Hello,

We sell car accessories and small gifts online, and we want a dashboard fragrance mister in the shape of a little robot. It has a face with lit heart eyes, mist you can see coming from its mouth, and two antennae that wobble as the car moves. It should puff by itself on the road and sleep when parked. We expect to sell 100,000 a year.

Refills come from our filler in his stock glass bottle. It is 55 mm across and 25 mm to the shoulder, with a DIN 6063-1 neck, 20 x 3, 11.5 mm high and 13.5 mm in the bore. It holds 28 mL of water-based fragrance and weighs 96 g full. Customers change it by hand. Please keep the whole robot under 115 mm tall, 65 mm across and 170 g filled.

It charges by USB-C and runs on 3.7 V at up to 1 W, with at least an hour of mist per charge. A repairer must be able to change the battery without breaking anything, and the battery needs UN 38.3 papers for the post.

People are rough. Allow for a 2 N m twist of the head, a 50 N palm on the crown, a 30 N finger on any button and a 20 N push on the charging plug. It must stay standing at 0.5 g and leave no mark on the dashboard. Parked in summer sun it will see 85 °C.

Leaks and breakages in the post are what cost us returns. Liquid must never reach the electronics, and the packed set must survive a 1 m drop.

It is a mid-priced gift, so cost counts on every piece, but not ahead of returns. The factory moulds plastics and rubber, die casts, turns, mills, stamps, forms wire, cuts film and foam, lacquers, prints and assembles boards. Its suppliers cover glass, cells, fasteners and electronic parts.

Regards

**Design reasoning**

## What settles the design

The bottle is two thirds of the mass and fixes the footprint. The loads are a 2 N m twist, 50 N on the crown, 30 N on the button and 20 N on the plug. The mist has 1 W, and everything wet has to be kept apart from a board and a cell in the same small head.

| Choice | Taken | Rejected, and why |
|---|---|---|
| Making mist | Piezo mesh disc, 0.7 W | A heater: 1 W over about 2.5 kJ/g boils off 0.4 mg/s at best, a thin wisp |
| Place of the bottle | Below, as the base | Inverted on top: 96 g at about 75 mm and 49 g at 35 mm put the centre of mass at 62 mm. On a 24.5 mm foot radius that tips at 0.4 g |
| Disc | Upright behind the mouth | Level on the wick: it saves a second wick, but the mist must turn 90° and wets the walls |
| Head seam | Front and rear halves | Upper and lower halves: the seam would cross the 30 mm high face |
| Cap thread | Four segments, moulded by slides | A full thread: it needs an unscrewing core |

## Lifting the liquid

The mouth's axis is 55.4 mm above the dashboard and the wick's foot is at 8 mm, so cotton felt has to lift the liquid 47 mm at most. The long wick, 3 x 4.4 mm, slides in a PP tube. Its end is cut at 45° and meets a short felt wick that leads level to the mesh.

A spring keeps the two in touch. Its rate is Gd⁴/8D³n = 70,000 x 0.3⁴ / (8 x 4.1³ x 5) = 0.21 N/mm. Pressed from 8.5 to 6 mm it gives 0.5 N, against a wet wick of under 0.01 N. The wick's nose runs in a slot, so the slant can only face the right way.

The disc is 16 mm across. A stroke of 3 µm each way at 108 kHz gives 3 µm x 2π x 108,000 = 2 m/s at the mesh.

## A mouth that drains into the bottle

Some mist always settles in the mouth. The funnel behind it therefore widens from 7.1 mm at the mouth to 11.5 mm at the disc, so its floor falls backward. From there a 1.3 mm drain leads through the disc's seal, the carrier, a groove in the wick tube and the gasket into the bottle. This is also the bottle's only vent. An O-ring, squeezed by a fifth, seals the funnel's spout in the front shell, so no wet room opens into the head.

## Screwing a moulded cap onto glass

One PP carrier forms the bottle cap, wick tower, disc seat and cell cradle. This leaves no joint between cap and disc seat that could leak.

A silicone gasket 3 mm thick is squeezed by 0.5 mm. The skirt lands on the glass shoulder about 0.45 mm further on, before the gasket is crushed. With friction of 0.2 at thread and shoulder, a 2 N m twist pulls with 2000 / (9.5 x 0.25 + 11.1 x 0.2) = 435 N. That is 109 N on each segment, or 109 / (11 x 2) = 5 MPa of mean shear. The peak at the root is estimated at 16 MPa, still to be tested.

A hand on the head twists through two screws 34.6 mm apart, with 2000 / 34.6 = 58 N: a push on one boss and a pull on the other's screw. Over 2.3 mm of full thread this is 58 / (π x 1.7 x 2.3) = 4.7 MPa in the boss. A hand on the neck twists through a cross bar of the carrier in two slots of the neck, so the shells carry none of it.

## Heart eyes

Lamps under the board's front edge shine into two white boxes. In front of them lie milky film, black tape with 55 dots cut for each heart, and a smoked window. The tape also bonds the window, so one piece does both jobs.

## Antennae and button on the seam

Close-wound stainless springs, 2.2 mm outside, serve as stalk and hinge in one and give way when knocked. Stalks moulded in a soft thermoplastic could creep askew in the heat. The springs are glued to the front shell only, so the rear shell still comes off.

The button is level with the crown to 0.05 mm at nominal sizes, so a flat palm shouldn't work it. It lies on a 2.6 N tactile switch.

## Board, cell and leads

The board, 34 x 32.4 x 1 mm, lies above the wet parts. Two pegs of 1.3 mm aim the USB-C socket at its port. If they took the whole 20 N push it would be 20 / (2 x 1.33) = 7.5 MPa.

A stock 350 mAh pouch stands between foam pads that let it swell. At 1 W it gives 350 / 270 = 1.3 h. A vibration switch wakes the robot on the road, and a thermistor stops all work above 60 °C. Two leads run from the disc and three from the cell, each set to its own plug. No lead crosses a joint that moves or ties the rear shell.

## Pieces and processes

At 100,000 a year moulds pay for themselves. They ask for draft, even walls and gates that don't show from the front. Fragrance can crack ABS, so the moulded pieces that carry liquid are PP and silicone. The rim of the mouth is part of the ABS front shell and meets the mist, which has to be tested.

| Pieces | Material | Process |
|---|---|---|
| Front and rear shell, neck, button | ABS, heat-resistant grade | Injection moulded, clear lacquer against the sun |
| Antenna balls, light baffle | ABS, the same grade | Injection moulded |
| Face window | PC | Injection moulded, polished cavity |
| Carrier, mouth cone, wick tube | PP | Injection moulded; slides for the carrier |
| Disc seal, bottle gasket | Silicone | Pressed |
| Heart mask, diffusers | PET | Die cut |
| Wicks, cell pads, dashboard pad | Felt, foam, tacky silicone | Die cut |
| Antenna springs, wick spring | Stainless steel 304 | Wire formed, coiled |
| Board | FR4 | Etched, placed, reflowed |
| Bottle, disc, cell, switch, sockets, plugs, O-ring, nine 1.7 x 6 screws | – | Bought |

## Assembly, post and repair

1. Build up the carrier: short wick, disc in its seal, mouth cone, O-ring, neck, board, button.
2. Stick the window with its mask into the front shell and lay it face down. Fit diffusers and baffle, then the carrier with two screws.
3. Add the cell, plug it in and snap on the rear shell.
4. Glue in the antennae and push in the wick set from below.

The bottle travels with its own stopper and the head beside it; the customer screws them together. Stopper and pack aren't in the model yet. For a new cell, a blade in two notches under the cheeks is meant to free the rear shell.

## Check against the brief

| Target | Verdict |
|---|---|
| Under 115 mm tall, 65 mm across | Met: 102.4 mm and 55 mm; about 104 mm tall with the antennae swinging, and no wider |
| Under 170 g | Met by estimate: 145 g |
| One hour of mist, 1 W | Hour met by calculation for a new cell: 1.3 h, or 300 / 270 = 1.1 h with the smallest cell that may replace this one; what ageing leaves has to be worked out. 1 W **missed**: from a full cell, tuning the disc takes up to 0.7 A x 4.2 V = 2.9 W and misting 0.25 A x 4.2 V = 1.05 W. The controller must be set to keep the draw within 1 W at any charge, which is 1 W / 4.2 V = 0.24 A from a full cell, in tuning too. Whether that still finds the resonance is to be tested |
| Bottle neck, USB-C | Met at nominal sizes: the cap has a 20.3 mm bore for the 20 mm thread and 18.3 mm crests round the 18 mm neck, and the port a 13 x 7.2 mm recess for a plug's grip of 12.35 x 6.5 mm; the spread of the glass is to be tested |
| Stands at 0.5 g | Tipping met by estimate: centre of mass near 29 mm, so 24.5 / 29 = 0.8 g; with the bottle empty near 33 mm, so 24.5 / 33 = 0.7 g. The pad's grip is to be tested |
| No mark on the dashboard | To be tested, at 85 °C too: tacky silicone pad, no adhesive |
| Twist, palm, finger, plug | To be tested; the switch takes the full 30 N, so its maker must confirm that load or the button needs a stop |
| Visible mist; antennae that wobble; puffing on the road and sleep when parked; 1 m drop | To be tested |
| Dry electronics | To be tested |
| Battery change | To be tested: latches and a plug are meant to come apart, but the antennae's glue must stay off the rear shell. The latches' catch slopes by 12°, and tan 12° = 0.21 is about the friction of ABS on PP; if they lock, it needs more slope |
| UN 38.3 | To be confirmed by the cell's supplier |
| 85 °C when parked | **Missed**: the cell is an ordinary one, so the head must leave a hot car. A 3.7 V cell rated for 85 °C when fully charged must replace it, with 300 mAh or more, as the hour takes 270 mAh; it may cost more, and its fit in the cradle has to be checked |
| Cost | Not costed |

I accept only the last of these weak spots:

- An emergency stop can topple the robot if the pad lets go. On a plain pad the full robot tips at 0.8 g, so the pad is of tacky silicone, which has to hold the bottle to the dashboard at 1 g, full or nearly empty; its hold on dusty, grained dashboards is to be tested.
- Lying on its side, it can drip from the mouth. This stays open: the drain needs a valve that shuts when the robot falls, or the buyer has to allow the drip, which his brief doesn't.
- The wick ends 2 mm above the glass floor, which leaves about 3.7 mL unused.

The model below has neither the cell for 85 °C nor the 1 W limit yet. Release waits for both, for an end to the drip question, and for proof that the pad holds.

design.py (build123d, millimetres) builds the pieces and their assembly, and ends with product, the parts list, where each made piece names the folder of its shop programs. Its other words: bodies: what moves as one, the first standing still; joins: how the copies of a body hold; joints: a tree, each at 0 in the pose drawn; holds_by: the pair that keeps a setting, or hand, or load; flexible: thin and springy; stops: copies that meet at the end of a range; followers: pushed along until they touch; springs: their two ends; cables: drawn only; order: each copy with the way it comes from, and how far; show: about six seconds of the product at work; comes_out: pulls right out; yearly: how many are made in a year; spec: the ratings, loads, sizes and flows of such a product; lead: screwed in along its way; drives: what moves each axis. Part 1 of 2:

FILE: design.py
"""Dashboard robot: a rechargeable fragrance mister whose head screws onto its bottle.

A wick lifts the liquid to an upright piezo mesh disc, which blows it out of the mouth as mist.
What settles in the mouth drains back to the bottle, which breathes by the same way; nothing wet opens into the head.
The face looks along -Y. Pieces of the head have their origin in the middle of the head.
"""

import functools
import math

from build123d import *


DRAFT = 0.7
SLOPE = math.tan(math.radians(DRAFT))
PLAY, LEAD_IN = 0.1, 0.3  # clearance a side between moulded pieces, and their chamfers

# Pad and bottle, from the dashboard up
PAD_D, PAD_T = 50, 1  # a non-slip disc, from which the bottle lifts off for a refill
BOTTLE_D, BOTTLE_H, BOTTLE_CROWN = 55, 25, 0.6
GLASS_WALL, GLASS_FLOOR = 3, 5
HEEL_R, SHOULDER_R, HEEL_SEAM_Z, HEEL_SEAM_R = 3, 2, 3.3, 0.2
THREAD_D, THREAD_PITCH, THREAD_TURNS = 20, 3, 2  # DIN 6063-1 buttress neck thread 20 x 3
FINISH_D, FINISH_BORE, FINISH_H, THREAD_CREST = 18, 13.5, 11.5, 0.7
LOAD_FLANK, BACK_FLANK = math.tan(math.radians(10)), math.tan(math.radians(30))
LIQUID_H = 15.3

# Head
HEAD_Z = 61
HEAD_W, HEAD_H, HEAD_FULLNESS = 51.6, 39.6, 2.7
FRONT = (-20.5, 34.6, 28.4, 3.2, 2.3)  # y of the end; its width, height and fullness; fullness in side view
REAR = (21.5, 22, 16, 2.7, 2.6)
WALL = 1.8
LAP_SKIN, LAP_H = 0.7, 1.6
LIP_GATE_W, GATE_STUB = 3, 0.5  # the front shell is gated on its lip, and the rear shell leaves room for the stub
SEAM_GROOVE = 0.25  # the line round the head, where the shells meet
PRY_X, PRY_W, PRY_H = 19.5, 3.5, 0.7  # notches under the cheeks, for a blade to open the head
RIB_T, RIB_ROOT = 1, 0.6  # ribs run in to RIB_ROOT under the outside
PIN_X, PIN_Z, PIN_D, PIN_L, PIN_BOSS_D, PIN_POST_D = 14.5, 13.2, 1.7, 3, 3.7, 2.3  # the pins only locate the shells
PIN_CORE_L, MOUNT_CORE_L = 17, 10.5  # the bosses are cored down to the wall
LATCH_X, LATCH_Z, LATCH_W, LATCH_T, LATCH_ROOT_Y, LATCH_TIP_Y = 19.8, -2.2, 8, 1.3, 5, -9.5
LATCH_EYE, LATCH_BARB, LATCH_CATCH = 3.6, 0.7, 12

# Face
FACE_W, FACE_H, FACE_FULLNESS, FACE_PLAY, FACE_BEVEL_Y = 36.6, 30, 3.15, 0.15, -20.1
FACE_Y, WINDOW_T, WINDOW_R = -21, 2, 260  # depth, thickness and crown
GATE_POCKET_R = 2  # the window is gated on its back by the top edge, where tape and recess leave room for the stub
MASK_T = 0.15
DIFFUSER_T, FLOOR_T = 0.3, 1.6
RECESS_Y = FACE_Y + WINDOW_T + MASK_T
FLOOR_Y = RECESS_Y + FLOOR_T
EYE_X, EYE_Z, DOT_PITCH, DOT_D = 9.55, 4, 0.87, 0.65
HEART = [(2, 3), (1, 4), (0, 4), (0, 4), (0, 4), (0, 3), (0, 2), (0, 1), (0, 0)]  # lit columns of each row, from the middle out
EYE_W, EYE_R, EYE_CLEAR, BAFFLE_T = 10.6, 2, 8.5, 1
BAFFLE_SCREW_Z, BAFFLE_Y, BAFFLE_PAD = 9.4, -13.2, 0.9
LAMP_WINDOW_Z, LAMP_WINDOW_H = 4.6, 4.4  # level with the middle of the hearts
BAFFLE_H = BAFFLE_Y - RECESS_Y - DIFFUSER_T - 2 * PLAY
MOUTH_Z, MOUTH_D, MOUTH_RING_D = -5.6, 7.2, 9
MOUTH_HOLE_D = MOUTH_RING_D + 2 * FACE_PLAY

# Neck
NECK_FOOT_Z, NECK_FOOT_D, NECK_TOP_Z, NECK_TOP_D, NECK_BOW = -33.5, 32.4, -18.8, 27.2, 0.2
NECK_RIM_Z, NECK_WALL, NECK_BORE, NECK_GRIP = -16.4, 1.6, 24, 0.1  # pressed onto the cap, which so shuts the head from below
LUG_R, LUG_Z, LUG_T, LUG_ANGLE, KEEPER_X, KEEPER_T = 15, -15.7, 1.2, 24, 14.5, 1.3
LUG_PLAY, LUG_SIDE_PLAY = 0.2, 0.8  # the lugs only keep the neck from pulling off; no twist reaches the shells by them
BAR_T, BAR_Z, HORN_ANGLE = 3, -17.7, 50  # the carrier's cross bar lies in two slots of the neck and takes its twist

# Antennae: close-wound springs that bow outward
ANTENNA_X, ANTENNA_Z, ANTENNA_LEAN, ANTENNA_BOW, ANTENNA_FREE = 9.6, 19.3, 16, 12, 12
ANTENNA_D, ANTENNA_WIRE, ANTENNA_SWAY = 2.2, 0.3, 20
ANTENNA_ROOT, ANTENNA_TIP, BALL_SOCKET = 4.5, 7.2, 7.5
SOCKET_D = ANTENNA_D + 2 * PLAY
ANTENNA_R = ANTENNA_FREE / math.radians(ANTENNA_BOW)
BALL_D = 12

# Button on the crown
BUTTON_D, BUTTON_PROUD, BUTTON_PLAY = 6, 0.05, 0.2  # flush, so that a flat hand on the crown doesn't work it
BUTTON_FLANGE_D, BUTTON_FLANGE_T, BUTTON_TRAVEL = 8, 1, 0.3
BUTTON_STEM_D, BUTTON_SOCKET, BUTTON_CORE_D = 4.6, 3, 1.7  # the stem sits over the switch's plunger
BUTTON_FLOAT = 0.4
BUTTON_SEAT_Z = HEAD_H / 2 - WALL - 0.15 - BUTTON_FLOAT

# Screws for plastics, 1.7 x 6
SCREW_D, SCREW_L, PILOT_D, CLEAR_D, BOSS_D = 1.7, 6, 1.35, 1.9, 3.8
MOUNT_X, MOUNT_Z, POST_X, POST_Y, POST_H = 17.3, -7.5, 7.2, -3.7, 8.9
CONE_SCREW_R, CONE_SCREW_ANGLES = 11.3, (20, -35)  # a pair over the mouth's axis, and a pair that holds the seal shut at the drain
PEG_X, PEG_Y, PEG_D, PEG_HOLE_D = 8.6, -6.1, 1.3, 1.4  # two pegs aim the board's socket at its port

# Carrier: bottle cap, wick tower, disc seat and cell cradle in one
LIP_Z = PAD_T + BOTTLE_H + FINISH_H - HEAD_Z
GASKET_T, GASKET_SQUEEZE, GASKET_D, GASKET_PLUG = 3, 0.5, 17.6, 2
GASKET_BORE, GASKET_BEAD_D, GASKET_BEAD_H = 7.2, 18.9, 1.2  # it grips the tube, and its bead holds both in the cap when the bottle is off
ROOF_Z = LIP_Z + GASKET_T - GASKET_SQUEEZE
THREAD_Z = LIP_Z - 1.3 - THREAD_TURNS * THREAD_PITCH
CAP_BORE, CAP_CORE_D = 20.3, 18.1  # the thread's crests come to 18.3 by the core's draft
# The cap's thread is one turn in four segments, each under a window, in place of a full thread off an unscrewing core
QUARTERS, TOOTH_W, TOOTH_T, TOOTH_TAPER = (2, 3, 4, 5), 11, 1.4, 1.4
TOOTH_SILL = -THREAD_CREST / 2 - (THREAD_D - CAP_CORE_D) / 2 * LOAD_FLANK  # from the middle of the bottle's thread
CAP_D, ROOF_T = 23.7, 1.7
CAP_FOOT_Z = -34  # the skirt guides the bottle's neck before the thread bites, and lands on its shoulder before the gasket is crushed
WEB_Y, WEB_T, WEB_X, WEB_FOOT_X, WEB_SHOULDER_Z, EAR_W, EAR_T = -6.8, 1.4, 19.6, 8.5, 1, 5, 2
TOWER_W, TOWER_WALL = 11.6, 1.4
BRACE_Z, BRACE_T = (-3.6, -10.2), 1.3  # braces lead the hand's twist from the ears to the tower, and end in the cradle's fingers
CRADLE_END_Y, FINGER_W, SHELF_W = 13, 1.8, 14
KEY_FRONT, KEY_BACK, KEY_DEPTH, KEY_H = 11.4, 8.6, 9.4, 4.5  # the trapezoid lets the tube in one way only
# The drain runs from the funnel's lowest point through a lobe of the disc seal, the web, a groove in the tube's key and the gasket.
# It is also the bottle's only vent, so each burst sucks back what has settled
DRAIN_R, DRAIN_D, DRAIN_GROOVE, LOBE_W = 9.4, 1.3, 0.9, 5
GASKET_GROOVE_D, GASKET_GROOVE_H = (8.4, 12.8), 0.7
SEAT_OUTER_D, SEAT_DEPTH = 21, 3.2  # for a 16 mm mesh disc in its seal
SEAT_Y = WEB_Y - SEAT_DEPTH
CATCH_PLAY = 0.08  # so that the latches click right home at any scatter; the cell's foam takes it up
CATCH_Y, CATCH_END_Y = WEB_Y - LATCH_BARB * math.tan(math.radians(LATCH_CATCH)) - CATCH_PLAY, WEB_Y + WEB_T + 0.5

# Atomiser
DISC_D, DISC_BORE, DISC_T = 16, 7.7, 0.7
DOME_D, DOME_H = 4.5, 0.5
MESH_T, MESH_STROKE = 0.1, 0.003  # the foil is drawn twice as thick and without its 5 micron holes
SEAL_D, SEAL_BORE, SEAL_LIP, SEAL_SQUEEZE = 18.5, 11.5, 1.2, 0.25
SEAL_BEAD_W, SEAL_BEAD_H = 0.8, 0.4  # only a bead on each lip is squeezed, with about 30 N
DISC_Y = WEB_Y - SEAL_LIP + SEAL_SQUEEZE
LEAD_ANGLE, LEAD_SLOT, LEAD_R = 145, 1.8, 7.6  # where the disc's leads leave it, outside the bead
CONE_T, SPOUT_D, SPOUT_L, COLLAR_BORE, COLLAR_H = 1.4, 8.8, 1.6, 10.7, 2.7
CONE_PAD_D, CONE_PAD_T, CONE_RIB_W, CONE_RIB_R = 18.8, 1.2, 3, 11.2
SPOUT_END_Y = FLOOR_Y + 0.2
RING_BORE, RING_CORD = 8.5, 1.2  # the O-ring between spout and collar is squeezed by a fifth
CONE_SPIGOT = SEAT_DEPTH - DISC_T - 2 * (SEAL_LIP - SEAL_SQUEEZE)

# Wick set
TUBE_FOOT_Z, TUBE_FOOT_D = PAD_T + GLASS_FLOOR + 1.5 - HEAD_Z, 7.2
TUBE_BORE, TUBE_HEAD_D, TUBE_FLOOR, TUBE_TIP, TUBE_DRAFT = 5.6, 8.4, 1, 3.2, 0.55  # the bore lets the wet wick swell
TUBE_SLOT_W, TUBE_SLOT_H = 1.4, 4
WICK_W, WICK_T, WICK_TAIL_W, WICK_TRAVEL, SHORT_WICK_H, SHORT_WICK_T, MITRE = 4.4, 3, 2, 1.5, 5, 4, 45
WICK_NOSE_Y, WICK_NOSE_Z = -4, -12.6  # the long wick's nose runs in a slot of the tube, so its slant can only face the short wick
MITRE_ROOM = 0.6  # over the long wick, so that it always lands on the short one
SHORT_WICK_SEAT_Y, SHORT_WICK_SQUEEZE = 0.9, 0.3  # a wall behind the short wick presses it on the mesh
SPRING_D, SPRING_WIRE, SPRING_COILS, SPRING_FREE, SPRING_FITTED = 4.4, 0.3, 5, 8.5, 6  # 0.5 N on the wick
SPRING_Z, WICK_END_Z = TUBE_FOOT_Z + TUBE_FLOOR, TUBE_FOOT_Z + TUBE_FLOOR / 2
WICK_STEP_Z = SPRING_Z + SPRING_FITTED

# Board and cell
BOARD_Z, BOARD_T, BOARD_FRONT_Y, BOARD_REAR_Y, BOARD_X = 5.5, 1, -13, 19.4, 17
BOARD_OUTLINE = [(BOARD_X, BOARD_FRONT_Y), (BOARD_X, 14.5), (14, 17.6), (8, BOARD_REAR_Y)]  # its right half
BOARD_TOP_Z = BOARD_Z + BOARD_T
SWITCH_W, SWITCH_BODY_H, SWITCH_H, PLUNGER_D = 4.5, 3, 7, 2.5
USB_W, USB_H, USB_L, USB_MOUTH_W, USB_MOUTH_H = 8.94, 3.26, 6.8, 8.34, 2.56  # USB Type-C receptacle
USB_Y, USB_Z = BOARD_REAR_Y + 1.2, BOARD_TOP_Z + USB_H / 2
PORT_W, PORT_H, PORT_THROAT_Y = 9.6, 3.9, 20.25
PORT_RELIEF_W, PORT_RELIEF_H, PORT_RELIEF_R = 13, 7.2, 1  # for a Type-C plug's largest grip, 12.35 x 6.5
SOCKET_X, SOCKET_L, SOCKET_H, PLUG_OUT, PLUG_IN, POLE_PITCH = 16.2, 4.25, 2.9, 2, 3, 1  # JST SH
DISC_SOCKET_Y, CELL_SOCKET_Y = -7.3, 9.5
PLUG_GRIP = 0.03
CELL_W, CELL_H, CELL_T, CELL_Z, CELL_RIB_X = 30, 17, 7.5, -3.8, 7.5  # pouch 751730
CELL_PAD_W, CELL_PAD_H, CELL_PAD_T, CELL_PAD_SQUEEZE = 24, 14, 2, 0.5  # soft foam on both faces holds it, and lets it swell by a fifth
CRADLE_Y = TUBE_HEAD_D / 2 + TOWER_WALL
CELL_Y = CRADLE_Y + CELL_PAD_T - CELL_PAD_SQUEEZE
CELL_RIB_Y = CELL_Y + CELL_T + CELL_PAD_T - CELL_PAD_SQUEEZE

UP = (Align.CENTER, Align.CENTER, Align.MIN)
CUT, KEEP = Mode.SUBTRACT, Mode.INTERSECT


def forward(y):
    """The plane across the head at y that looks out of the face."""
    return Plane((0, y, 0), x_dir=(1, 0, 0), z_dir=(0, -1, 0))


def backward(y):
    """The plane across the head at y that looks to the rear."""
    return Plane((0, y, 0), x_dir=(-1, 0, 0), z_dir=(0, 1, 0))


def pair(x, y):
    return [(-x, y), (x, y)]


def both_sides(half):
    """An outline from its right half."""
    return [*half, *((-x, y) for x, y in reversed(half))]


def grown(size, length):
    """The size at the root of a drafted feature that ends at this size."""
    return size + 2 * SLOPE * length


def pilot_mouth():
    """The lead-in of a screw's pilot hole, under z = 0."""
    return Pos(0, 0, -LEAD_IN) * Solid.make_cone(PILOT_D / 2, PILOT_D / 2 + LEAD_IN, LEAD_IN)


def oval(width, height, fullness, count=32):
    """A rounded-box outline: fullness 2 is an ellipse, more is squarer."""
    points = []
    for k in range(count):
        c, s = math.cos(2 * math.pi * k / count), math.sin(2 * math.pi * k / count)
        reach = (abs(c) ** fullness + abs(s) ** fullness) ** (-1 / fullness)
        points.append(Vector(width / 2 * reach * c, height / 2 * reach * s))
    return Face(Wire([Edge.make_spline(points, periodic=True, parameters=list(range(count + 1)))]))


def seam_oval(inset):
    return oval(HEAD_W - 2 * inset, HEAD_H - 2 * inset, HEAD_FULLNESS)


def face_oval(inset=0.0):
    return oval(FACE_W - 2 * inset, FACE_H - 2 * inset, FACE_FULLNESS)


@functools.cache
def head_form(half, inset=0.0, past=0.0):
    """One half of the head as a solid, inset under its outside and run on past the seam."""
    end_y, end_w, end_h, end_fullness, side_fullness = half
    way, depth = math.copysign(1, end_y), abs(end_y) - inset
    rows = [(-past, 0)] if past else []
    for k in range(14):
        c, s = math.cos(math.radians(6.7 * k)), math.sin(math.radians(6.7 * k))
        reach = (c**side_fullness + s**side_fullness) ** (-1 / side_fullness)
        rows.append((depth * reach * s, 1 - reach * c))
    with BuildPart() as form:
        for along, closed in rows:
            less = 2 * (inset + SLOPE * along * (1 - closed))
            with BuildSketch(forward(way * along)):
                add(oval(HEAD_W + (end_w - HEAD_W) * closed - less, HEAD_H + (end_h - HEAD_H) * closed - less,
                         HEAD_FULLNESS + (end_fullness - HEAD_FULLNESS) * closed))
        loft()
    return form.part


def antenna_root(side):
    """Where an antenna leaves the crown: Z along the spring, X outward."""
    return Rot(0, 0, 90 - 90 * side) * Pos(ANTENNA_X, 0, ANTENNA_Z) * Rot(0, ANTENNA_LEAN, 0)


def seam_ribs(half):
    """Ribs that both shells have at the seam: two back the antenna springs, two keep the neck's lugs."""
    start = backward if half is FRONT else forward
    length = abs(half[0])
    lean, below = math.radians(ANTENNA_LEAN), (ANTENNA_ROOT + RIB_T) / 2
    with BuildPart() as ribs:
        with BuildSketch(start(half[0])):
            for side in (-1, 1):
                with Locations((side * (ANTENNA_X - below * math.sin(lean)), ANTENNA_Z - below * math.cos(lean))):
                    Rectangle(grown(1.3 * RIB_T, length), grown(2 * below, length), rotation=-side * ANTENNA_LEAN)
            with Locations(*pair(KEEPER_X, LUG_Z - 0.6)):
                Rectangle(grown(KEEPER_T, length), grown(6, length))
        extrude(amount=length, taper=DRAFT)
        # slots for the lugs, flared toward the seam
        with BuildSketch(Plane.YZ):
            end, gap = LUG_R * math.sin(math.radians(LUG_ANGLE / 2)) + LUG_SIDE_PLAY, LUG_T / 2 + LUG_PLAY
            with Locations((0, LUG_Z + LUG_T / 2)):
                Rectangle(2 * end, 2 * gap)
                RegularPolygon(gap + 2 * LEAD_IN, 4)
        extrude(amount=LUG_R + 0.5, both=True, mode=CUT)
    return ribs.part


def seam_holes():
    """The holes that the two shells share: neck, button and antennae."""
    with BuildPart() as holes:
        with Locations((0, 0, -HEAD_H / 2 - 1)):
            Cylinder(NECK_TOP_D / 2 + 2 * PLAY, 6, align=UP)
        with Locations((0, 0, BUTTON_SEAT_Z - 1)):
            Cylinder(BUTTON_D / 2 + BUTTON_PLAY, 5, align=UP)
        with Locations(*(antenna_root(side) * Pos(0, 0, -ANTENNA_ROOT) for side in (-1, 1))):
            Cylinder(SOCKET_D / 2, ANTENNA_ROOT, align=UP)
        with Locations(*(antenna_root(side) * Pos(0, 0, -LEAD_IN) for side in (-1, 1))):
            Cone(SOCKET_D / 2, SOCKET_D / 2 + 1, 1.2, align=UP)
    return holes.part


def gate_pocket():
    """Room for the stub of the window's gate."""
    with BuildSketch() as pocket:
        with Locations((0, FACE_H / 2)):
            Circle(GATE_POCKET_R)
        add(face_oval(-FACE_PLAY), mode=KEEP)
    return pocket.sketch


def face_recess():
    """The window's recess round the mouth ring, with the eye openings and the mouth through its floor."""
    with BuildPart() as recess:
        with BuildSketch(forward(RECESS_Y)):
            add(face_oval(-FACE_PLAY))
        for flare in (0, 2):
            with BuildSketch(forward(FACE_BEVEL_Y - flare)):
                add(face_oval(-FACE_PLAY - flare))
        loft(ruled=True)
        with BuildSketch(Plane((0, 0, MOUTH_Z))):
            with BuildLine():
                Polyline((0, RECESS_Y), (MOUTH_RING_D / 2, RECESS_Y), (MOUTH_RING_D / 2, FACE_Y), (0, FACE_Y), close=True)
            make_face()
            fillet(vertices().group_by(Axis.Y)[0].sort_by(Axis.X)[-1], 0.3)
        revolve(axis=Axis((0, 0, MOUTH_Z), (0, 1, 0)), mode=CUT)
        with BuildSketch(Plane((0, 0, MOUTH_Z))):
            Polygon((0, FACE_Y - 0.1), (MOUTH_D / 2 + 0.3, FACE_Y - 0.1), (MOUTH_D / 2, FACE_Y + 0.2), (MOUTH_D / 2 - 0.05, FLOOR_Y), (0, FLOOR_Y), align=None)
        revolve(axis=Axis((0, 0, MOUTH_Z), (0, 1, 0)))
        with BuildSketch(forward(FLOOR_Y)):
            with Locations(*pair(EYE_X, EYE_Z)):
                RectangleRounded(EYE_W + 0.3, EYE_W + 0.3, EYE_R + 0.15)
        extrude(amount=FLOOR_T)
        with BuildSketch(forward(RECESS_Y)):
            add(gate_pocket())
        extrude(amount=-GATE_STUB)
    return recess.part


def make_front_shell():
    mount_l, pin_l = WEB_Y - FRONT[0], -FRONT[0]
    with BuildPart() as fittings:
        add(seam_ribs(FRONT))
        # bosses for the carrier's screws, tied to the side wall and the floor
        with BuildSketch(backward(FRONT[0])):
            with Locations(*pair(MOUNT_X, MOUNT_Z)):
                Circle(grown(BOSS_D, mount_l) / 2)
        extrude(amount=mount_l, taper=DRAFT)
        with BuildSketch(backward(FRONT[0])):
            with Locations(*pair(MOUNT_X + 4, MOUNT_Z)):
                Rectangle(8, grown(RIB_T, mount_l))
            with Locations(*pair(MOUNT_X, MOUNT_Z - 5)):
                Rectangle(grown(RIB_T, mount_l), 10)
        extrude(amount=mount_l - 1.5, taper=DRAFT)
        # bosses for the rear shell's pins
        add(pin_bosses(FRONT, PIN_BOSS_D))
        add(head_form(FRONT, RIB_ROOT, 1), mode=KEEP)
    with BuildPart() as lip:
        with BuildSketch(backward(-0.5)):
            add(seam_oval(LAP_SKIN + PLAY))
        extrude(amount=LAP_H + 0.5)
        with BuildSketch(backward(0)):
            with Locations((0, -HEAD_H / 2)):
                Rectangle(2 * LUG_R + 0.8, 12)
            with Locations((0, HEAD_H / 2)):
                Rectangle(2 * ANTENNA_X + 3, 8)
        extrude(amount=LAP_H, mode=CUT)
    with BuildPart() as room:
        add(head_form(FRONT, WALL, LAP_H + 0.7))
        split(bisect_by=backward(FLOOR_Y))
    with BuildPart() as shell:
        add(head_form(FRONT))
        add(lip.part)
        add(room.part, mode=CUT)
        add(fittings.part)
        # the groove that marks the seam
        with BuildSketch(forward(0)):
            add(seam_oval(-1))
            add(seam_oval(SEAM_GROOVE), mode=CUT)
        extrude(amount=SEAM_GROOVE, mode=CUT)
        # the window's seat, and the ring that stands through it as the mouth
        with BuildSketch(forward(RECESS_Y)):
            with Locations((0, MOUTH_Z)):
                Circle(MOUTH_RING_D / 2 + 1)
        extrude(amount=RECESS_Y - FACE_Y)
        add(face_recess(), mode=CUT)
        # collar for the mouth cone's spout and its O-ring, with a lead-in
        with BuildSketch(Plane((0, 0, MOUTH_Z))):
            bore, top = COLLAR_BORE / 2, FLOOR_Y + COLLAR_H
            Polygon((bore, FLOOR_Y), (bore + 1.1, FLOOR_Y), (bore + 1.05, top), (bore + LEAD_IN, top), (bore, top - 2 * LEAD_IN), align=None)
        revolve(axis=Axis((0, 0, MOUTH_Z), (0, 1, 0)))
        # boss for the baffle's screw
        with BuildSketch(backward(FLOOR_Y)):
            with Locations((0, BAFFLE_SCREW_Z)):
                Circle(BOSS_D / 2)
        extrude(amount=BAFFLE_Y - BAFFLE_T - FLOOR_Y, taper=DRAFT)
        with BuildSketch(forward(BAFFLE_Y)):
            with Locations((0, BAFFLE_SCREW_Z)):
                Circle(PILOT_D / 2)
        extrude(amount=BAFFLE_Y - RECESS_Y, mode=CUT)
        with BuildSketch(forward(WEB_Y)):
            with Locations(*pair(MOUNT_X, MOUNT_Z)):
                Circle(grown(PILOT_D, 2) / 2)
        extrude(amount=MOUNT_CORE_L, taper=DRAFT, mode=CUT)
        with Locations(backward(BAFFLE_Y - BAFFLE_T) * Pos(0, BAFFLE_SCREW_Z), *(backward(WEB_Y) * Pos(*place) for place in pair(MOUNT_X, MOUNT_Z))):
            add(pilot_mouth(), mode=CUT)
        with BuildSketch(forward(0)):
            with Locations(*pair(PIN_X, PIN_Z)):
                Circle(PIN_D / 2 + PLAY)
        extrude(amount=PIN_CORE_L, taper=DRAFT, mode=CUT)
        add(seam_holes(), mode=CUT)
    return shell.part


def pin_bosses(half, diameter):
    """Two posts under the crown that meet at the seam, each tied to the wall."""
    start = backward if half is FRONT else forward
    length = abs(half[0])
    with BuildPart() as bosses:
        with BuildSketch(start(half[0])):
            with Locations(*pair(PIN_X, PIN_Z)):
                Circle(grown(diameter, length) / 2)
        extrude(amount=length, taper=DRAFT)
        with BuildSketch(start(half[0])):
            for side in (-1, 1):
                with Locations((side * (PIN_X + 1.5), PIN_Z + 2.6)):
                    Rectangle(grown(RIB_T, length), 6, rotation=-side * 30)
        extrude(amount=length - LAP_H - 0.5, taper=DRAFT)
    return bosses.part


def charging_port():
    """The opening for the USB-C socket, and the shallow relief for the plug's grip."""
    with BuildPart() as port:
        with BuildSketch(backward(PORT_THROAT_Y)):
            with Locations((0, USB_Z)):
                SlotOverall(PORT_W, PORT_H)
        extrude(amount=2)
        with BuildSketch(backward(USB_Y + 0.2)):
            with Locations((0, USB_Z)):
                RectangleRounded(PORT_RELIEF_W, PORT_RELIEF_H, PORT_RELIEF_R)
        extrude(amount=2)
    return port.part


def pry_notches():
    with BuildPart() as notches:
        with BuildSketch(backward(0)):
            with Locations(*pair(PRY_X, -HEAD_H / 2 + 2)):
                Rectangle(PRY_W, 10)
        extrude(amount=PRY_H)
    return notches.part


def latch_eyes():
    """The windows of the two latches, which drop over the carrier's barbs."""
    with BuildPart() as eyes:
        with BuildSketch(backward(CATCH_Y)):
            with Locations(*pair(LATCH_X + 4, LATCH_Z)):
                Rectangle(10, LATCH_EYE)
        extrude(amount=CATCH_END_Y - CATCH_Y)
    return eyes.part


def make_rear_shell():
    back = REAR[0]
    with BuildPart() as latches:
        with BuildSketch(forward(back)):
            with Locations(*pair(LATCH_X + LATCH_T / 2, LATCH_Z)):
                Rectangle(grown(LATCH_T, back - WEB_Y), grown(LATCH_W, back - WEB_Y))
        extrude(amount=back - LATCH_TIP_Y, taper=DRAFT)
        tips = latches.edges().filter_by(Axis.Z).group_by(Axis.Y)[0]
        chamfer(tips.sort_by(lambda edge: abs(edge.center().X))[:2], 2 * LEAD_IN)
        add(latch_eyes(), mode=CUT)
    with BuildPart() as fittings:
        add(seam_ribs(REAR))
        add(pin_bosses(REAR, PIN_POST_D))
        add(latches.part)
        # gussets behind the latches
        with BuildSketch(forward(back)):
            with Locations(*pair(LATCH_X + 3.5, LATCH_Z)):
                Rectangle(6, grown(RIB_T, back))
        extrude(amount=back - LATCH_ROOT_Y, taper=DRAFT)
        # ribs that press the cell into its cradle; the upright ones lift the board's rear edge by a ramp and carry it
        with BuildSketch(forward(back)):
            with Locations(*pair(CELL_RIB_X, BOARD_Z - 12)):
                Rectangle(grown(RIB_T, back - CELL_RIB_Y), 24)
        extrude(amount=back - CELL_RIB_Y, taper=DRAFT)
        with BuildSketch(Plane.YZ):
            with Locations((CELL_RIB_Y, BOARD_Z)):
                RegularPolygon(1, 4)
        extrude(amount=CELL_RIB_X + RIB_T, both=True, mode=CUT)
        with BuildSketch(forward(back)):
            with Locations((0, CELL_Z - 4), (0, CELL_Z + 4)):
                Rectangle(2 * CELL_RIB_X, grown(RIB_T, back - CELL_RIB_Y))
        extrude(amount=back - CELL_RIB_Y, taper=DRAFT)
        add(head_form(REAR, RIB_ROOT, 1), mode=KEEP)
    with BuildPart() as pins:
        with BuildSketch(forward(0)):
            with Locations(*pair(PIN_X, PIN_Z)):
                Circle(PIN_D / 2)
        extrude(amount=PIN_L - 0.4, taper=DRAFT)
        extrude(pins.faces().group_by(Axis.Y)[0], amount=0.4, taper=35)
    with BuildPart() as arms:
        add(latches.part)
        split(bisect_by=forward(1))
    with BuildPart() as shell:
        add(head_form(REAR))
        add(head_form(REAR, WALL, 1), mode=CUT)
        with BuildSketch(backward(0)):
            add(seam_oval(LAP_SKIN))
        extrude(amount=LAP_H + 0.2, mode=CUT)
        # room for the stub of the front shell's gate
        with BuildSketch(forward(0)):
            add(seam_oval(LAP_SKIN))
            with Locations((HEAD_W / 2, 0)):
                Rectangle(3 * WALL, LIP_GATE_W + 1, mode=KEEP)
        extrude(amount=-(LAP_H + GATE_STUB + PLAY), mode=CUT)
        add(fittings.part)
        add(arms.part)
        add(pins.part)
        add(seam_holes(), mode=CUT)
        add(charging_port(), mode=CUT)
        # a funnel leads the socket into the port
        with BuildSketch(forward(PORT_THROAT_Y)):
            with Locations((0, USB_Z)):
                SlotOverall(PORT_W, PORT_H)
        extrude(amount=1.3, taper=-40, mode=CUT)
        add(pry_notches(), mode=CUT)
    return shell.part


def make_face_window():
    with BuildPart() as window:
        with BuildSketch():
            add(face_oval())
            with Locations((0, MOUTH_Z)):
                Circle(MOUTH_HOLE_D / 2, mode=CUT)
        extrude(amount=WINDOW_T + 1)
        with Locations((0, 0, WINDOW_T - WINDOW_R)):
            Sphere(WINDOW_R, rotation=(90, 0, 0), mode=KEEP)
        fillet(window.faces().sort_by(Axis.Z)[-1].outer_wire().edges(), 0.3)
    return window.part


def heart_dots():
    """Column, row and place of each dot of both hearts."""
    return [(column, row, x + column * DOT_PITCH, z + (len(HEART) // 2 - row) * DOT_PITCH)
            for x, z in pair(EYE_X, EYE_Z) for row, (first, last) in enumerate(HEART)
            for column in range(-last, last + 1) if abs(column) >= first]


def make_heart_mask():
    with BuildPart() as mask:
        with BuildSketch():
            add(face_oval())
            with Locations((0, MOUTH_Z)):
                Circle(MOUTH_HOLE_D / 2, mode=CUT)
            with Locations(*(dot[2:] for dot in heart_dots())):
                Circle(DOT_D / 2, mode=CUT)
            add(gate_pocket(), mode=CUT)
        extrude(amount=MASK_T)
    return mask.part


def make_diffuser():
    with BuildPart() as diffuser:
        with BuildSketch():
            RectangleRounded(EYE_W, EYE_W, EYE_R)
        extrude(amount=DIFFUSER_T)
    return diffuser.part


def make_baffle():
    """Two white light boxes on a bridge; Z points out of the face."""
    with BuildPart() as baffle:
        with BuildSketch():
            with Locations(*pair(EYE_X, EYE_Z)):
                RectangleRounded(grown(EYE_W, BAFFLE_H), grown(EYE_W, BAFFLE_H), EYE_R)
        extrude(amount=BAFFLE_H, taper=DRAFT)
        with BuildSketch():
            with Locations((0, BAFFLE_SCREW_Z - 2.6)):
                Rectangle(2 * EYE_X, 4.4)
            with Locations((0, BAFFLE_SCREW_Z)):
                Circle(BOSS_D / 2 + 0.4)
        extrude(amount=BAFFLE_T)
        with BuildSketch():
            with Locations((0, BAFFLE_SCREW_Z)):
                Circle(BOSS_D / 2)
        extrude(amount=-BAFFLE_PAD)
        with Locations((0, BAFFLE_SCREW_Z, BAFFLE_T)):
            Hole(CLEAR_D / 2)
        with BuildSketch(Plane((0, 0, BAFFLE_H), x_dir=(-1, 0, 0), z_dir=(0, 0, -1))):
            with Locations(*pair(EYE_X, EYE_Z)):
                RectangleRounded(EYE_CLEAR, EYE_CLEAR, 1.1)
        extrude(amount=BAFFLE_H - BAFFLE_T, taper=DRAFT, mode=CUT)
        # windows through which the lamps under the board's edge shine in
        with BuildSketch():
            with Locations(*pair(EYE_X, LAMP_WINDOW_Z)):
                RectangleRounded(EYE_CLEAR - 0.6, LAMP_WINDOW_H, 0.8)
        extrude(amount=BAFFLE_T, mode=CUT)
    return baffle.part


def neck_bore(z):
    """The radius of the neck's upper bore, which is narrowest at the top of the cap."""
    return NECK_BORE / 2 + SLOPE * abs(z - ROOF_Z - ROOF_T)


def make_neck():
    foot, top, waist, horn_z = NECK_FOOT_D / 2, NECK_TOP_D / 2, ROOF_Z + ROOF_T, LUG_Z + LUG_T
    with BuildPart() as neck:
        with BuildSketch(Plane.XZ) as wall:
            with BuildLine():
                Polyline((top, NECK_TOP_Z), (top, horn_z), (neck_bore(horn_z) + LEAD_IN, horn_z),
                         *((neck_bore(z), z) for z in (horn_z - LEAD_IN, waist, ROOF_Z - 0.4)), (foot - NECK_WALL, NECK_FOOT_Z), (foot, NECK_FOOT_Z))
                Spline((foot, NECK_FOOT_Z), ((foot + top) / 2 + NECK_BOW, (NECK_FOOT_Z + NECK_TOP_Z) / 2), (top, NECK_TOP_Z))
            make_face()
            fillet(wall.vertices().sort_by(Axis.X)[-1], 0.6)
        revolve()
        # front and rear the rim is cut down, which leaves a horn on each side
        for start, arc in ((LUG_ANGLE / 2, 180 - LUG_ANGLE), (180 + HORN_ANGLE, 180 - 2 * HORN_ANGLE)):
            with BuildSketch(Plane.XZ.rotated((0, 0, start))):
                with Locations((WALL, NECK_RIM_Z)):
                    Rectangle(LUG_R, LUG_R, align=Align.MIN)
            revolve(revolution_arc=arc, mode=CUT)
        # each horn has a lug that lies between the shells
        for side in (0, 180):
            with BuildSketch(Plane.XZ.rotated((0, 0, side - LUG_ANGLE / 2))):
                with Locations((top - NECK_WALL / 2, LUG_Z)):
                    Rectangle(LUG_R - top + NECK_WALL / 2, LUG_T, align=Align.MIN)
            revolve(revolution_arc=LUG_ANGLE)
        # slots for the carrier's cross bar, with a lead-in
        with BuildSketch(Plane.YZ):
            half = BAR_T / 2 + PLAY / 2
            with Locations((WEB_Y + BAR_T / 2, 0)):
                Polygon(*both_sides([(half, BAR_Z - 2 * PLAY), (half + PLAY / 2, horn_z - LEAD_IN), (half + LEAD_IN, horn_z)]), align=None)
        extrude(amount=LUG_R, both=True, mode=CUT)
    return neck.part


def key_outline(play=0.0):
    """The wick tube's trapezoid key, wide side to the front."""
    with BuildSketch() as key:
        Polygon(*both_sides([(KEY_FRONT / 2 + play, -KEY_DEPTH / 2 - play), (KEY_BACK / 2 + play, KEY_DEPTH / 2 + play)]), align=None)
        fillet(key.vertices(), 1.5 + play)
    return key.sketch


def mitre(lift=0.0):
    """The plane in which the two wicks meet; it looks forward and up."""
    return Plane((0, 0, MOUTH_Z + lift), x_dir=(1, 0, 0), z_dir=(0, -math.sin(math.radians(MITRE)), math.cos(math.radians(MITRE))))


def cap_core():
    """The room inside the crests of the cap's thread."""
    length = ROOF_Z - CAP_FOOT_Z
    return Pos(0, 0, CAP_FOOT_Z) * Solid.make_cone(grown(CAP_CORE_D, length) / 2, CAP_CORE_D / 2, length)


def thread_place(quarter):
    """The middle of the bottle's thread, so many quarter turns from its start; X points at it."""
    return Pos(0, 0, THREAD_Z + THREAD_PITCH * quarter / 4) * Rot(0, 0, 90 * quarter)


def thread_segment(quarter):
    """A segment of the cap's thread: chamfered below, and tapered into the wall at both ends. The sill of its window trims its top."""
    crest, root, half = CAP_CORE_D / 2, CAP_BORE / 2 + 0.3, TOOTH_W / 2
    under = TOOTH_SILL - TOOTH_T
    with BuildPart() as segment:
        with BuildLine() as path:
            Helix(THREAD_PITCH, THREAD_PITCH / 4, crest)
        with BuildSketch(Plane.XZ):
            Polygon((crest, under), (root, under - (root - crest) * BACK_FLANK), (root, 0), (crest, 0), align=None)
        sweep(path=path.wire(), is_frenet=True)
        with BuildSketch(Plane.XY.rotated((0, 0, 45))):
            wall, tip = math.sqrt((CAP_BORE / 2) ** 2 - half**2), math.sqrt(crest**2 - (half - TOOTH_TAPER) ** 2)
            end = [(tip, half - TOOTH_TAPER), (wall + 0.1, half - 0.05), (CAP_D, half - 0.05)]
            Polygon(*((x, -y) for x, y in end), *reversed(end), align=None)
        extrude(amount=2 * THREAD_PITCH, both=True, mode=KEEP)
    return thread_place(quarter - 0.5) * segment.part - cap_core()


def thread_window(quarter):
    """The opening in the cap's wall over a segment. Its sill climbs with the thread, and beds onto the bottle's load flank within 0.15."""
    half = TOOTH_W / 2
    rise, top = half * THREAD_PITCH / (math.pi * CAP_CORE_D), LIP_Z - thread_place(quarter).position.Z
    with BuildPart() as window:
        with BuildSketch(Plane.YZ):
            Polygon((-half, TOOTH_SILL - rise), (half, TOOTH_SILL + rise), (half, top), (-half, top), align=None)
        extrude(amount=CAP_D)
    return thread_place(quarter) * window.part - cap_core()


def keyhole(diameter, lobe_width):
    """A circle round the mouth's axis, with a lobe that reaches down round the drain."""
    with BuildSketch() as outline:
        Circle(diameter / 2)
        with Locations((0, -DRAIN_R / 2)):
            SlotCenterToCenter(DRAIN_R, lobe_width, rotation=90)
    return outline.sketch


def seal_outline(play=0.0):
    return keyhole(SEAL_D + 2 * play, LOBE_W + 2 * play)


def cone_screws(z=0.0):
    """The places of the mouth cone's screws, round a mouth at this height."""
    return [place for angle in map(math.radians, CONE_SCREW_ANGLES)
            for place in pair(CONE_SCREW_R * math.cos(angle), z + CONE_SCREW_R * math.sin(angle))]


def cone_ears(width):
    """An arm from the mouth's axis to each of those screws."""
    with BuildSketch() as ears:
        for place in cone_screws():
            SlotArc(Edge.make_line((0, 0), place), width)
    return ears.sketch


def carrier_bore():
    """The room for the bottle's neck and for the wick tube."""
    thread = CAP_BORE / 2
    with BuildPart() as bore:
        with BuildSketch(Plane.XY.offset(ROOF_Z)):
            Circle(TUBE_HEAD_D / 2 + 3 * PLAY)
        extrude(amount=MOUTH_Z + TUBE_TIP + 3 * PLAY - ROOF_Z, taper=TUBE_DRAFT)
        split(bisect_by=mitre(MITRE_ROOM), keep=Keep.BOTTOM)
        with BuildSketch(Plane.XY.offset(ROOF_Z)):
            add(key_outline(PLAY))
        extrude(amount=KEY_H, taper=TUBE_DRAFT)
        with BuildSketch(Plane.XZ):
            Polygon((0, CAP_FOOT_Z), (thread + 0.5, CAP_FOOT_Z), (thread + 0.06, CAP_FOOT_Z + 0.6), (thread - 0.06, LIP_Z), (0, LIP_Z), align=None)
        revolve()
        add(cap_core())
    return bore.part


def make_carrier():
    back, roof = WEB_Y + WEB_T, ROOF_Z + ROOF_T
    with BuildPart() as tower:
        with BuildSketch(backward(back)):
            with Locations((0, ROOF_Z + 0.5)):
                Rectangle(TOWER_W, MOUTH_Z + TUBE_TIP + TOWER_WALL - ROOF_Z - 0.3, align=(Align.CENTER, Align.MIN))
        extrude(amount=CRADLE_Y - back, taper=DRAFT)
        fillet(tower.faces().sort_by(Axis.Y)[-1].edges().sort_by(SortBy.LENGTH)[-2:], 5)
    with BuildPart() as key_block:
        with BuildSketch(backward(back)):
            with Locations((0, ROOF_Z + 0.4)):
                Rectangle(KEY_FRONT + 2 * TOWER_WALL, KEY_H + TOWER_WALL - 0.3, align=(Align.CENTER, Align.MIN))
        extrude(amount=KEY_DEPTH / 2 + TOWER_WALL - back, taper=DRAFT)
        fillet(key_block.faces().sort_by(Axis.Y)[-1].edges().sort_by(SortBy.LENGTH)[:2], 4)
    with BuildPart() as cradle:
        length = CRADLE_END_Y - back
        with BuildSketch(backward(back)):
            with Locations(*((0, z) for z in BRACE_Z)):
                Rectangle(2 * WEB_X, grown(BRACE_T, length))
        extrude(amount=length, taper=DRAFT)
        with BuildSketch():
            inner = CELL_W / 2 + 2 * PLAY
            Polygon(*both_sides([(WEB_X - 1, back), (inner + FINGER_W, CRADLE_END_Y), (inner + 2 * LEAD_IN, CRADLE_END_Y),
                                 (inner + PLAY, CRADLE_END_Y - 1), (inner, CRADLE_Y)]), align=None)
        extrude(amount=ROOF_Z, mode=KEEP)
        # the shelf that the cell stands on
        with BuildSketch(backward(back)):
            with Locations((0, CELL_Z - CELL_H / 2 + SLOPE * (CELL_Y - back))):
                Rectangle(SHELF_W, grown(BRACE_T, length), align=(Align.CENTER, Align.MAX))
        extrude(amount=length, taper=DRAFT)
    # the cross bar that keys the neck
    with BuildPart() as bar:
        with BuildSketch(Plane.XZ):
            inside, end = CAP_D / 2 - PLAY, NECK_TOP_D / 2 - PLAY
            Polygon((0, ROOF_Z + 1), (inside, ROOF_Z + 1), (inside, BAR_Z), (end, BAR_Z), (end, LUG_Z + LUG_T), (0, LUG_Z + LUG_T), align=None)
        revolve()
        with Locations((0, WEB_Y + BAR_T / 2, 0)):
            Box(2 * LUG_R, BAR_T, -2 * CAP_FOOT_Z, mode=KEEP)
    with BuildPart() as carrier:
        # cap; its roof falls away from the web both ways
        with BuildSketch(Plane.YZ):
            Polygon((-CAP_D, CAP_FOOT_Z), (CAP_D, CAP_FOOT_Z), (CAP_D, roof - SLOPE * (CAP_D - WEB_Y)), (WEB_Y, roof),
                    (-CAP_D, roof - SLOPE * (CAP_D + WEB_Y)), align=None)
        extrude(amount=CAP_D, both=True)
        with BuildSketch(Plane.XZ):
            skirt, band = CAP_D / 2, (NECK_BORE + NECK_GRIP) / 2
            Polygon((0, CAP_FOOT_Z), (skirt - LEAD_IN, CAP_FOOT_Z), (skirt, CAP_FOOT_Z + LEAD_IN), (skirt, ROOF_Z - 1), (band, ROOF_Z), (band, 0), (0, 0), align=None)
        revolve(mode=KEEP)
        # web, with ears for the front shell's screws
        with BuildSketch(backward(WEB_Y)) as web:
            post = POST_X + BOSS_D / 2 + 0.3
            Polygon(*both_sides([(WEB_FOOT_X, ROOF_Z + 1), (WEB_FOOT_X, LUG_Z), (KEEPER_X - 1.5, LUG_Z + 3.3), (WEB_X, MOUNT_Z - 3.9), (WEB_X, WEB_SHOULDER_Z),
                                 (post + 2, WEB_SHOULDER_Z), (post, BOARD_Z)]), align=None)
            fillet(web.vertices().filter_by(lambda v: abs(v.X) > WEB_X - 1), 1.2)
            with Locations((0, MOUTH_Z)):
                Circle(SEAT_OUTER_D / 2)
        extrude(amount=WEB_T)
        with BuildSketch(backward(WEB_Y)):
            with Locations(*pair(WEB_X - EAR_W / 2, sum(BRACE_Z) / 2)):
                Rectangle(EAR_W, BRACE_Z[0] - BRACE_Z[1])
        extrude(amount=EAR_T)
        add(tower.part)
        add(key_block.part)
        add(cradle.part)
        add(bar.part)
        # barbs for the rear shell's latches
        with BuildSketch(Plane.XY.offset(LATCH_Z)):
            tip = LATCH_X + LATCH_BARB
            heel = WEB_Y - (tip - WEB_X) * math.tan(math.radians(LATCH_CATCH))
            for side in (-1, 1):
                barb = [(WEB_X - 1.6, back), (WEB_X - 1.6, WEB_Y), (WEB_X - 1.2, heel), (WEB_X, heel), (tip, WEB_Y), (tip, WEB_Y + 0.3), (WEB_X, back)]
                Polygon([(side * x, y) for x, y in barb][::side], align=None)
        extrude(amount=LATCH_EYE / 2 - 0.2, both=True)
        # posts and pegs for the board
        with BuildSketch(backward(back)):
            with Locations(*pair(POST_X, BOARD_Z)):
                Rectangle(BOSS_D, 2 * POST_H)
        extrude(amount=POST_Y + BOSS_D / 2 - back, taper=DRAFT)
        split(bisect_by=Plane.XY.offset(BOARD_Z), keep=Keep.BOTTOM)
        with Locations(*((x, y, BOARD_Z) for x, y in pair(POST_X, POST_Y))):
            Hole(PILOT_D / 2, SCREW_L)
            add(pilot_mouth(), mode=CUT)
        with BuildSketch(Plane.XY.offset(BOARD_Z)):
            with Locations(*pair(PEG_X, PEG_Y)):
                Circle(PEG_D / 2)
        extrude(amount=BOARD_T)
        extrude(carrier.faces().group_by(Axis.Z)[-1], amount=LEAD_IN, taper=40)
        # seat for the disc, between the bosses for the mouth cone's screws; its lobe stands on the cap
        with BuildSketch(forward(WEB_Y)):
            with Locations((0, MOUTH_Z)):
                Circle(SEAT_OUTER_D / 2)
                add(cone_ears(BOSS_D))
                Rectangle(LOBE_W + SEAT_OUTER_D - SEAL_D, MOUTH_Z - ROOF_Z - 1, align=(Align.CENTER, Align.MAX))
        extrude(amount=SEAT_DEPTH, taper=DRAFT)
        with BuildSketch(backward(SEAT_Y)):
            with Locations((0, MOUTH_Z)):
                add(seal_outline(PLAY))
        extrude(amount=SEAT_DEPTH, taper=DRAFT, mode=CUT)
        with BuildSketch(forward(DISC_Y - DISC_T + 0.2)):
            with Locations((0, MOUTH_Z)), PolarLocations(SEAL_D / 2, 1, LEAD_ANGLE):
                Rectangle(4, LEAD_SLOT)
        extrude(amount=SEAT_DEPTH, mode=CUT)
        with BuildSketch(forward(WEB_Y + EAR_T)):
            with Locations(*cone_screws(MOUTH_Z)):
                Circle(PILOT_D / 2)
            with Locations(*pair(MOUNT_X, MOUNT_Z)):
                Circle(CLEAR_D / 2)
        extrude(amount=EAR_T + SEAT_DEPTH, mode=CUT)
        with Locations(*(forward(SEAT_Y) * Pos(*place) for place in cone_screws(MOUTH_Z))):
            add(pilot_mouth(), mode=CUT)
        add(carrier_bore(), mode=CUT)
        add(web_ways(), mode=CUT)
        for quarter in QUARTERS:
            add(thread_segment(quarter))
            add(thread_window(quarter), mode=CUT)
    return carrier.part


def web_ways():
    """The two level ways from the disc's seat into the tower: the short wick's channel, and the drain."""
    with BuildPart() as ways:
        with BuildSketch(backward(WEB_Y)):
            with Locations((0, MOUTH_Z)):
                Rectangle(SHORT_WICK_T + 0.35, SHORT_WICK_H + 0.35)
        extrude(amount=SHORT_WICK_SEAT_Y - WEB_Y, taper=TUBE_DRAFT)
        split(bisect_by=mitre(MITRE_ROOM))
        with BuildSketch(backward(WEB_Y)):
            with Locations((0, MOUTH_Z - DRAIN_R)):
                Circle(DRAIN_D / 2)
        extrude(amount=-WEB_Y - TUBE_HEAD_D / 2, taper=DRAFT)
    return ways.part

def make_mouth_cone():
    """Holds the disc in its seat and leads the mist to the mouth; Z points out of the face. Its floor falls back to the drain."""
    length = SEAT_Y - SPOUT_END_Y
    step, pilot, spout = length - SPOUT_L, COLLAR_BORE / 2 - PLAY, SPOUT_D / 2
    with BuildPart() as cone:
        with BuildSketch():
            add(keyhole(SEAT_OUTER_D, LOBE_W + 1))
            add(cone_ears(BOSS_D + 0.6))
            with Locations(*cone_screws()):
                Circle(CLEAR_D / 2, mode=CUT)
        extrude(amount=CONE_T)
        # a pad, and a rib down to the drain, keep the plate flat on the seal
        with BuildSketch(Plane.XY.offset(CONE_T)):
            Circle(CONE_PAD_D / 2)
        extrude(amount=CONE_PAD_T, taper=DRAFT)
        with BuildSketch(Plane.YZ):
            Polygon((0, CONE_T), (0, step - 1.2), (-SEAL_BORE / 2 - 1, step - 1.2), (-CONE_RIB_R, CONE_T), align=None)
        extrude(amount=CONE_RIB_W / 2, both=True)
        with BuildSketch():
            add(seal_outline())
        extrude(amount=-CONE_SPIGOT, taper=20)
        # spout: a pilot for the shell's collar, then the O-ring's seat
        with BuildSketch(Plane.XZ):
            Polygon((0, 0), (SEAL_BORE / 2 + 1, 0), (SEAL_BORE / 2 + 0.7, CONE_T), (pilot, step - 1.2), (pilot, step - 0.15), (pilot - 0.15, step), (spout, step),
                    (spout, length - 0.2), (spout - 0.2, length), (0, length), align=None)
        revolve()
        with BuildSketch(Plane.XZ):
            Polygon((0, -CONE_SPIGOT), (SEAL_BORE / 2, -CONE_SPIGOT), (MOUTH_D / 2 + 0.05, step), (MOUTH_D / 2 - 0.05, length), (0, length), align=None)
        revolve(mode=CUT)
        with BuildSketch(Plane.XY.offset(-CONE_SPIGOT)):
            with Locations((0, -DRAIN_R / 2)):
                SlotCenterToCenter(DRAIN_R, DRAIN_D, rotation=90)
        extrude(amount=DRAIN_GROOVE, taper=5, mode=CUT)
    return cone.part


def make_spout_ring():
    with BuildPart() as ring:
        Torus((RING_BORE + RING_CORD) / 2, RING_CORD / 2)
    return ring.part


def make_disc_seal():
    """Wraps the disc's rim; z = 0 is the disc's wet side. On both faces one bead runs round the opening and the drain."""
    lip = SEAL_LIP - SEAL_BEAD_H
    with BuildPart() as seal:
        with BuildSketch(Plane.XY.offset(DISC_T / 2)):
            add(seal_outline())
            Circle(SEAL_BORE / 2, mode=CUT)
            with Locations((0, -DRAIN_R)):
                Circle(DRAIN_D / 2, mode=CUT)
        extrude(amount=DISC_T / 2 + lip, both=True)
        for face, way in ((-lip, -1), (DISC_T + lip, 1)):
            with BuildSketch(Plane.XY.offset(face)):
                add(keyhole(SEAL_BORE + 2 * SEAL_BEAD_W, DRAIN_D + 0.2 + 2 * SEAL_BEAD_W))
                add(keyhole(SEAL_BORE, DRAIN_D + 0.2), mode=CUT)
            extrude(amount=way * SEAL_BEAD_H)
        Cylinder(DISC_D / 2, DISC_T, align=UP, mode=CUT)
        with BuildSketch(Plane.XY.offset(DISC_T)):
            with PolarLocations(LEAD_R - 0.4, 1, LEAD_ANGLE):
                Rectangle(3, LEAD_SLOT, align=(Align.MIN, Align.CENTER))
        extrude(amount=SEAL_LIP, mode=CUT)
    return seal.part


def make_piezo_ring():
    with BuildPart() as ring:
        with BuildSketch():
            Circle(DISC_D / 2)
            Circle(DISC_BORE / 2, mode=CUT)
        extrude(amount=DISC_T)
    return ring.part


def make_mesh():
    with BuildPart() as mesh:
        with BuildSketch(Plane.XZ):
            with BuildLine():
                Polyline((0, MESH_T + DOME_H), (0, 0), (DISC_BORE / 2, 0), (DISC_BORE / 2, MESH_T), (DOME_D / 2, MESH_T))
                TangentArc((0, MESH_T + DOME_H), (DOME_D / 2, MESH_T), tangent=(1, 0))
            make_face()
        revolve()
    return mesh.part


def make_wick_tube():
    slope = math.tan(math.radians(TUBE_DRAFT))
    foot, head, top, stop = TUBE_FOOT_D / 2, TUBE_HEAD_D / 2, MOUTH_Z + TUBE_TIP, WICK_STEP_Z - WICK_TRAVEL
    pocket, tail = SPRING_D / 2 + PLAY, math.hypot(WICK_TAIL_W, WICK_T) / 2 + PLAY
    with BuildPart() as tube:
        with BuildSketch(Plane.XY.offset(ROOF_Z)):
            add(key_outline())
        extrude(amount=KEY_H - LEAD_IN, taper=TUBE_DRAFT)
        extrude(tube.faces().sort_by(Axis.Z)[-1], amount=LEAD_IN, taper=40)
        with BuildSketch(Plane.XZ):
            Polygon((0, TUBE_FOOT_Z), (foot - 0.4, TUBE_FOOT_Z), (foot, TUBE_FOOT_Z + 0.4), (foot + slope * (ROOF_Z - TUBE_FOOT_Z), ROOF_Z),
                    (head, ROOF_Z), (head - slope * (top - ROOF_Z), top), (0, top), align=None)
        revolve()
        # bore: a stop for the wick, then the spring's pocket and a hole for the wick's tail
        with BuildSketch(Plane.XZ):
            Polygon((0, TUBE_FOOT_Z), (tail, TUBE_FOOT_Z), (tail, SPRING_Z), (pocket, SPRING_Z), (pocket + slope * (stop - SPRING_Z), stop),
                    (TUBE_BORE / 2, stop), (TUBE_BORE / 2 + slope * (top - stop), top), (0, top), align=None)
        revolve(mode=CUT)
        split(bisect_by=mitre(), keep=Keep.BOTTOM)
        with BuildSketch(Plane.XY.offset(TUBE_FOOT_Z)):
            Rectangle(2 * TUBE_FOOT_D, TUBE_SLOT_W)
        extrude(amount=TUBE_SLOT_H, taper=DRAFT, mode=CUT)
        # down its front: the slot for the wick's nose, and under that the drain's groove
        for width, bottom, floor_y in ((WICK_T + 2 * PLAY, WICK_NOSE_Z - WICK_TRAVEL, 0), (DRAIN_D, ROOF_Z, DRAIN_GROOVE - KEY_DEPTH / 2 - 0.15)):
            with BuildSketch(Plane.XY.offset(bottom)):
                with Locations((0, floor_y)):
                    Rectangle(width, KEY_DEPTH, align=(Align.CENTER, Align.MAX))
            extrude(amount=MOUTH_Z - bottom, taper=-TUBE_DRAFT, mode=CUT)
    return tube.part


def make_long_wick():
    """Cut from cotton felt in side view: a tail that reaches through the spring, and a nose under the slanted end. X runs to the rear, Y up."""
    half, tail, rise = WICK_W / 2, WICK_TAIL_W / 2, math.tan(math.radians(MITRE))
    with BuildPart() as wick:
        with BuildSketch():
            Polygon((tail, WICK_END_Z), (tail, WICK_STEP_Z), (half, WICK_STEP_Z), (half, MOUTH_Z + rise * half),
                    (WICK_NOSE_Y, MOUTH_Z + rise * WICK_NOSE_Y), (WICK_NOSE_Y, WICK_NOSE_Z), (-half, WICK_NOSE_Z),
                    (-half, WICK_STEP_Z), (-tail, WICK_STEP_Z), (-tail, WICK_END_Z), align=None)
        extrude(amount=WICK_T)
    return wick.part


def make_short_wick():
    """Cut from felt in side view; X runs from the mesh back to the mitre."""
    half, run = SHORT_WICK_H / 2, 1 / math.tan(math.radians(MITRE))
    with BuildPart() as wick:
        with BuildSketch():
            end = SHORT_WICK_SEAT_Y + SHORT_WICK_SQUEEZE
            Polygon((0, -half), (-DISC_Y - run * half, -half), (end - DISC_Y, end / run), (end - DISC_Y, half), (0, half), align=None)
        extrude(amount=SHORT_WICK_T)
    return wick.part


def make_wick_spring():
    with BuildPart() as spring:
        with BuildSketch():
            Circle(SPRING_D / 2)
            Circle(SPRING_D / 2 - SPRING_WIRE, mode=CUT)
        extrude(amount=SPRING_FITTED)
    return spring.part


def make_gasket():
    """Grips the wick tube and seals the bottle's lip; z = 0 is its top. A ring groove and a hole, both inside the lip, carry on the drain."""
    bore, plug, foot = GASKET_BORE / 2, FINISH_BORE / 2 - 0.1, -GASKET_T - GASKET_PLUG
    inner, outer = (diameter / 2 for diameter in GASKET_GROOVE_D)
    with BuildPart() as gasket:
        with BuildSketch(Plane.XZ) as section:
            Polygon((bore, 0), (bore, foot), (plug - 0.4, foot), (plug, -GASKET_T), (GASKET_D / 2, -GASKET_T), (GASKET_D / 2, 0),
                    (outer, 0), (outer - 0.2, -GASKET_GROOVE_H), (inner + 0.1, -GASKET_GROOVE_H), (inner, 0), align=None)
            fillet(section.vertices().group_by(Axis.X)[-1], 0.3)
            with Locations((GASKET_BEAD_D / 2 - GASKET_BEAD_H, -GASKET_BEAD_H)):
                SlotOverall(2 * GASKET_BEAD_H, GASKET_BEAD_H)
        revolve()
        with Locations((0, -(bore + plug) / 2, 0)):
            Hole(DRAIN_D / 2)
    return gasket.part


def make_bottle():
    outer, inner, lip = BOTTLE_D / 2, BOTTLE_D / 2 - GLASS_WALL, BOTTLE_H + FINISH_H
    finish, bore = FINISH_D / 2, FINISH_BORE / 2
    with BuildPart() as bottle:
        with BuildSketch(Plane.XZ):
            with BuildLine():
                Polyline((0, GLASS_FLOOR), (0, 1), (outer - 8, 0.8), (outer - 6, 0), (outer, 0), (outer, BOTTLE_H), (finish, BOTTLE_H + BOTTLE_CROWN),
                         (finish, lip - 0.3), (finish - 0.3, lip), (bore + 0.3, lip), (bore, lip - 0.3),
                         (bore, BOTTLE_H - 2), (inner, BOTTLE_H - 2.5), (inner, GLASS_FLOOR), close=True)
            make_face()
        revolve()
        for radius, height, blend in ((outer, 0, HEEL_R), (outer, BOTTLE_H, SHOULDER_R), (inner, GLASS_FLOOR, 1.2), (inner, BOTTLE_H - 2.5, 1)):
            fillet([e for e in bottle.edges().filter_by(GeomType.CIRCLE) if abs(e.radius - radius) + abs(e.arc_center.Z - height) < 0.01], blend)
        # the seam of the glass mould's bottom plate
        with Locations((0, 0, HEEL_SEAM_Z)):
            Torus(outer + HEEL_SEAM_R / 4, HEEL_SEAM_R, mode=CUT)
        # the thread, a turn at a time
        root = finish - 0.2
        over, under = (THREAD_CREST / 2 + (THREAD_D / 2 - root) * flank for flank in (BACK_FLANK, LOAD_FLANK))
        for turn in range(THREAD_TURNS):
            start = THREAD_Z + HEAD_Z - PAD_T + turn * THREAD_PITCH
            with BuildLine() as path:
                Helix(THREAD_PITCH, THREAD_PITCH, THREAD_D / 2, center=(0, 0, start))
            with BuildSketch(Plane.XZ):
                Polygon((THREAD_D / 2, start - THREAD_CREST / 2), (THREAD_D / 2, start + THREAD_CREST / 2), (root, start + over), (root, start - under), align=None)
            sweep(path=path.wire(), is_frenet=True)
    return bottle.part


def make_liquid():
    # It ends round the wick tube; what fills the tube's foot and soaks the wicks is left out
    with BuildPart() as liquid:
        Cylinder(BOTTLE_D / 2 - GLASS_WALL - 0.02, LIQUID_H, align=UP)
        fillet(liquid.edges().group_by(Axis.Z)[0], 1.2)
        Cylinder(TUBE_HEAD_D / 2 - 0.2, LIQUID_H, align=UP, mode=CUT)
    return liquid.part


def make_dashboard_pad():
    with BuildPart() as pad:
        Cylinder(PAD_D / 2, PAD_T, align=UP)
    return pad.part


def antenna_tip():
    """The end of the bow, seen from the root."""
    return Pos(ANTENNA_R, 0, 0) * Rot(0, ANTENNA_BOW, 0) * Pos(-ANTENNA_R, 0, 0)


def make_antenna_spring():
    # The close coils are drawn as a plain tube
    with BuildPart() as spring:
        with BuildLine() as path:
            Line((0, 0, -ANTENNA_ROOT), (0, 0, 0))
            TangentArc((0, 0, 0), antenna_tip().position, tangent=(0, 0, 1))
            Line(antenna_tip().position, (antenna_tip() * Pos(0, 0, ANTENNA_TIP)).position)
        with BuildSketch(Plane.XY.offset(-ANTENNA_ROOT)):
            Circle(ANTENNA_D / 2)
            Circle(ANTENNA_D / 2 - ANTENNA_WIRE, mode=CUT)
        sweep(path=path.wire())
    return spring.part


def make_antenna_ball():
    with BuildPart() as ball:
        Sphere(BALL_D / 2)
        with Locations((0, 0, -BALL_D / 2)):
            Cone(grown(SOCKET_D, BALL_SOCKET) / 2, SOCKET_D / 2, BALL_SOCKET, align=UP, mode=CUT)
    return ball.part
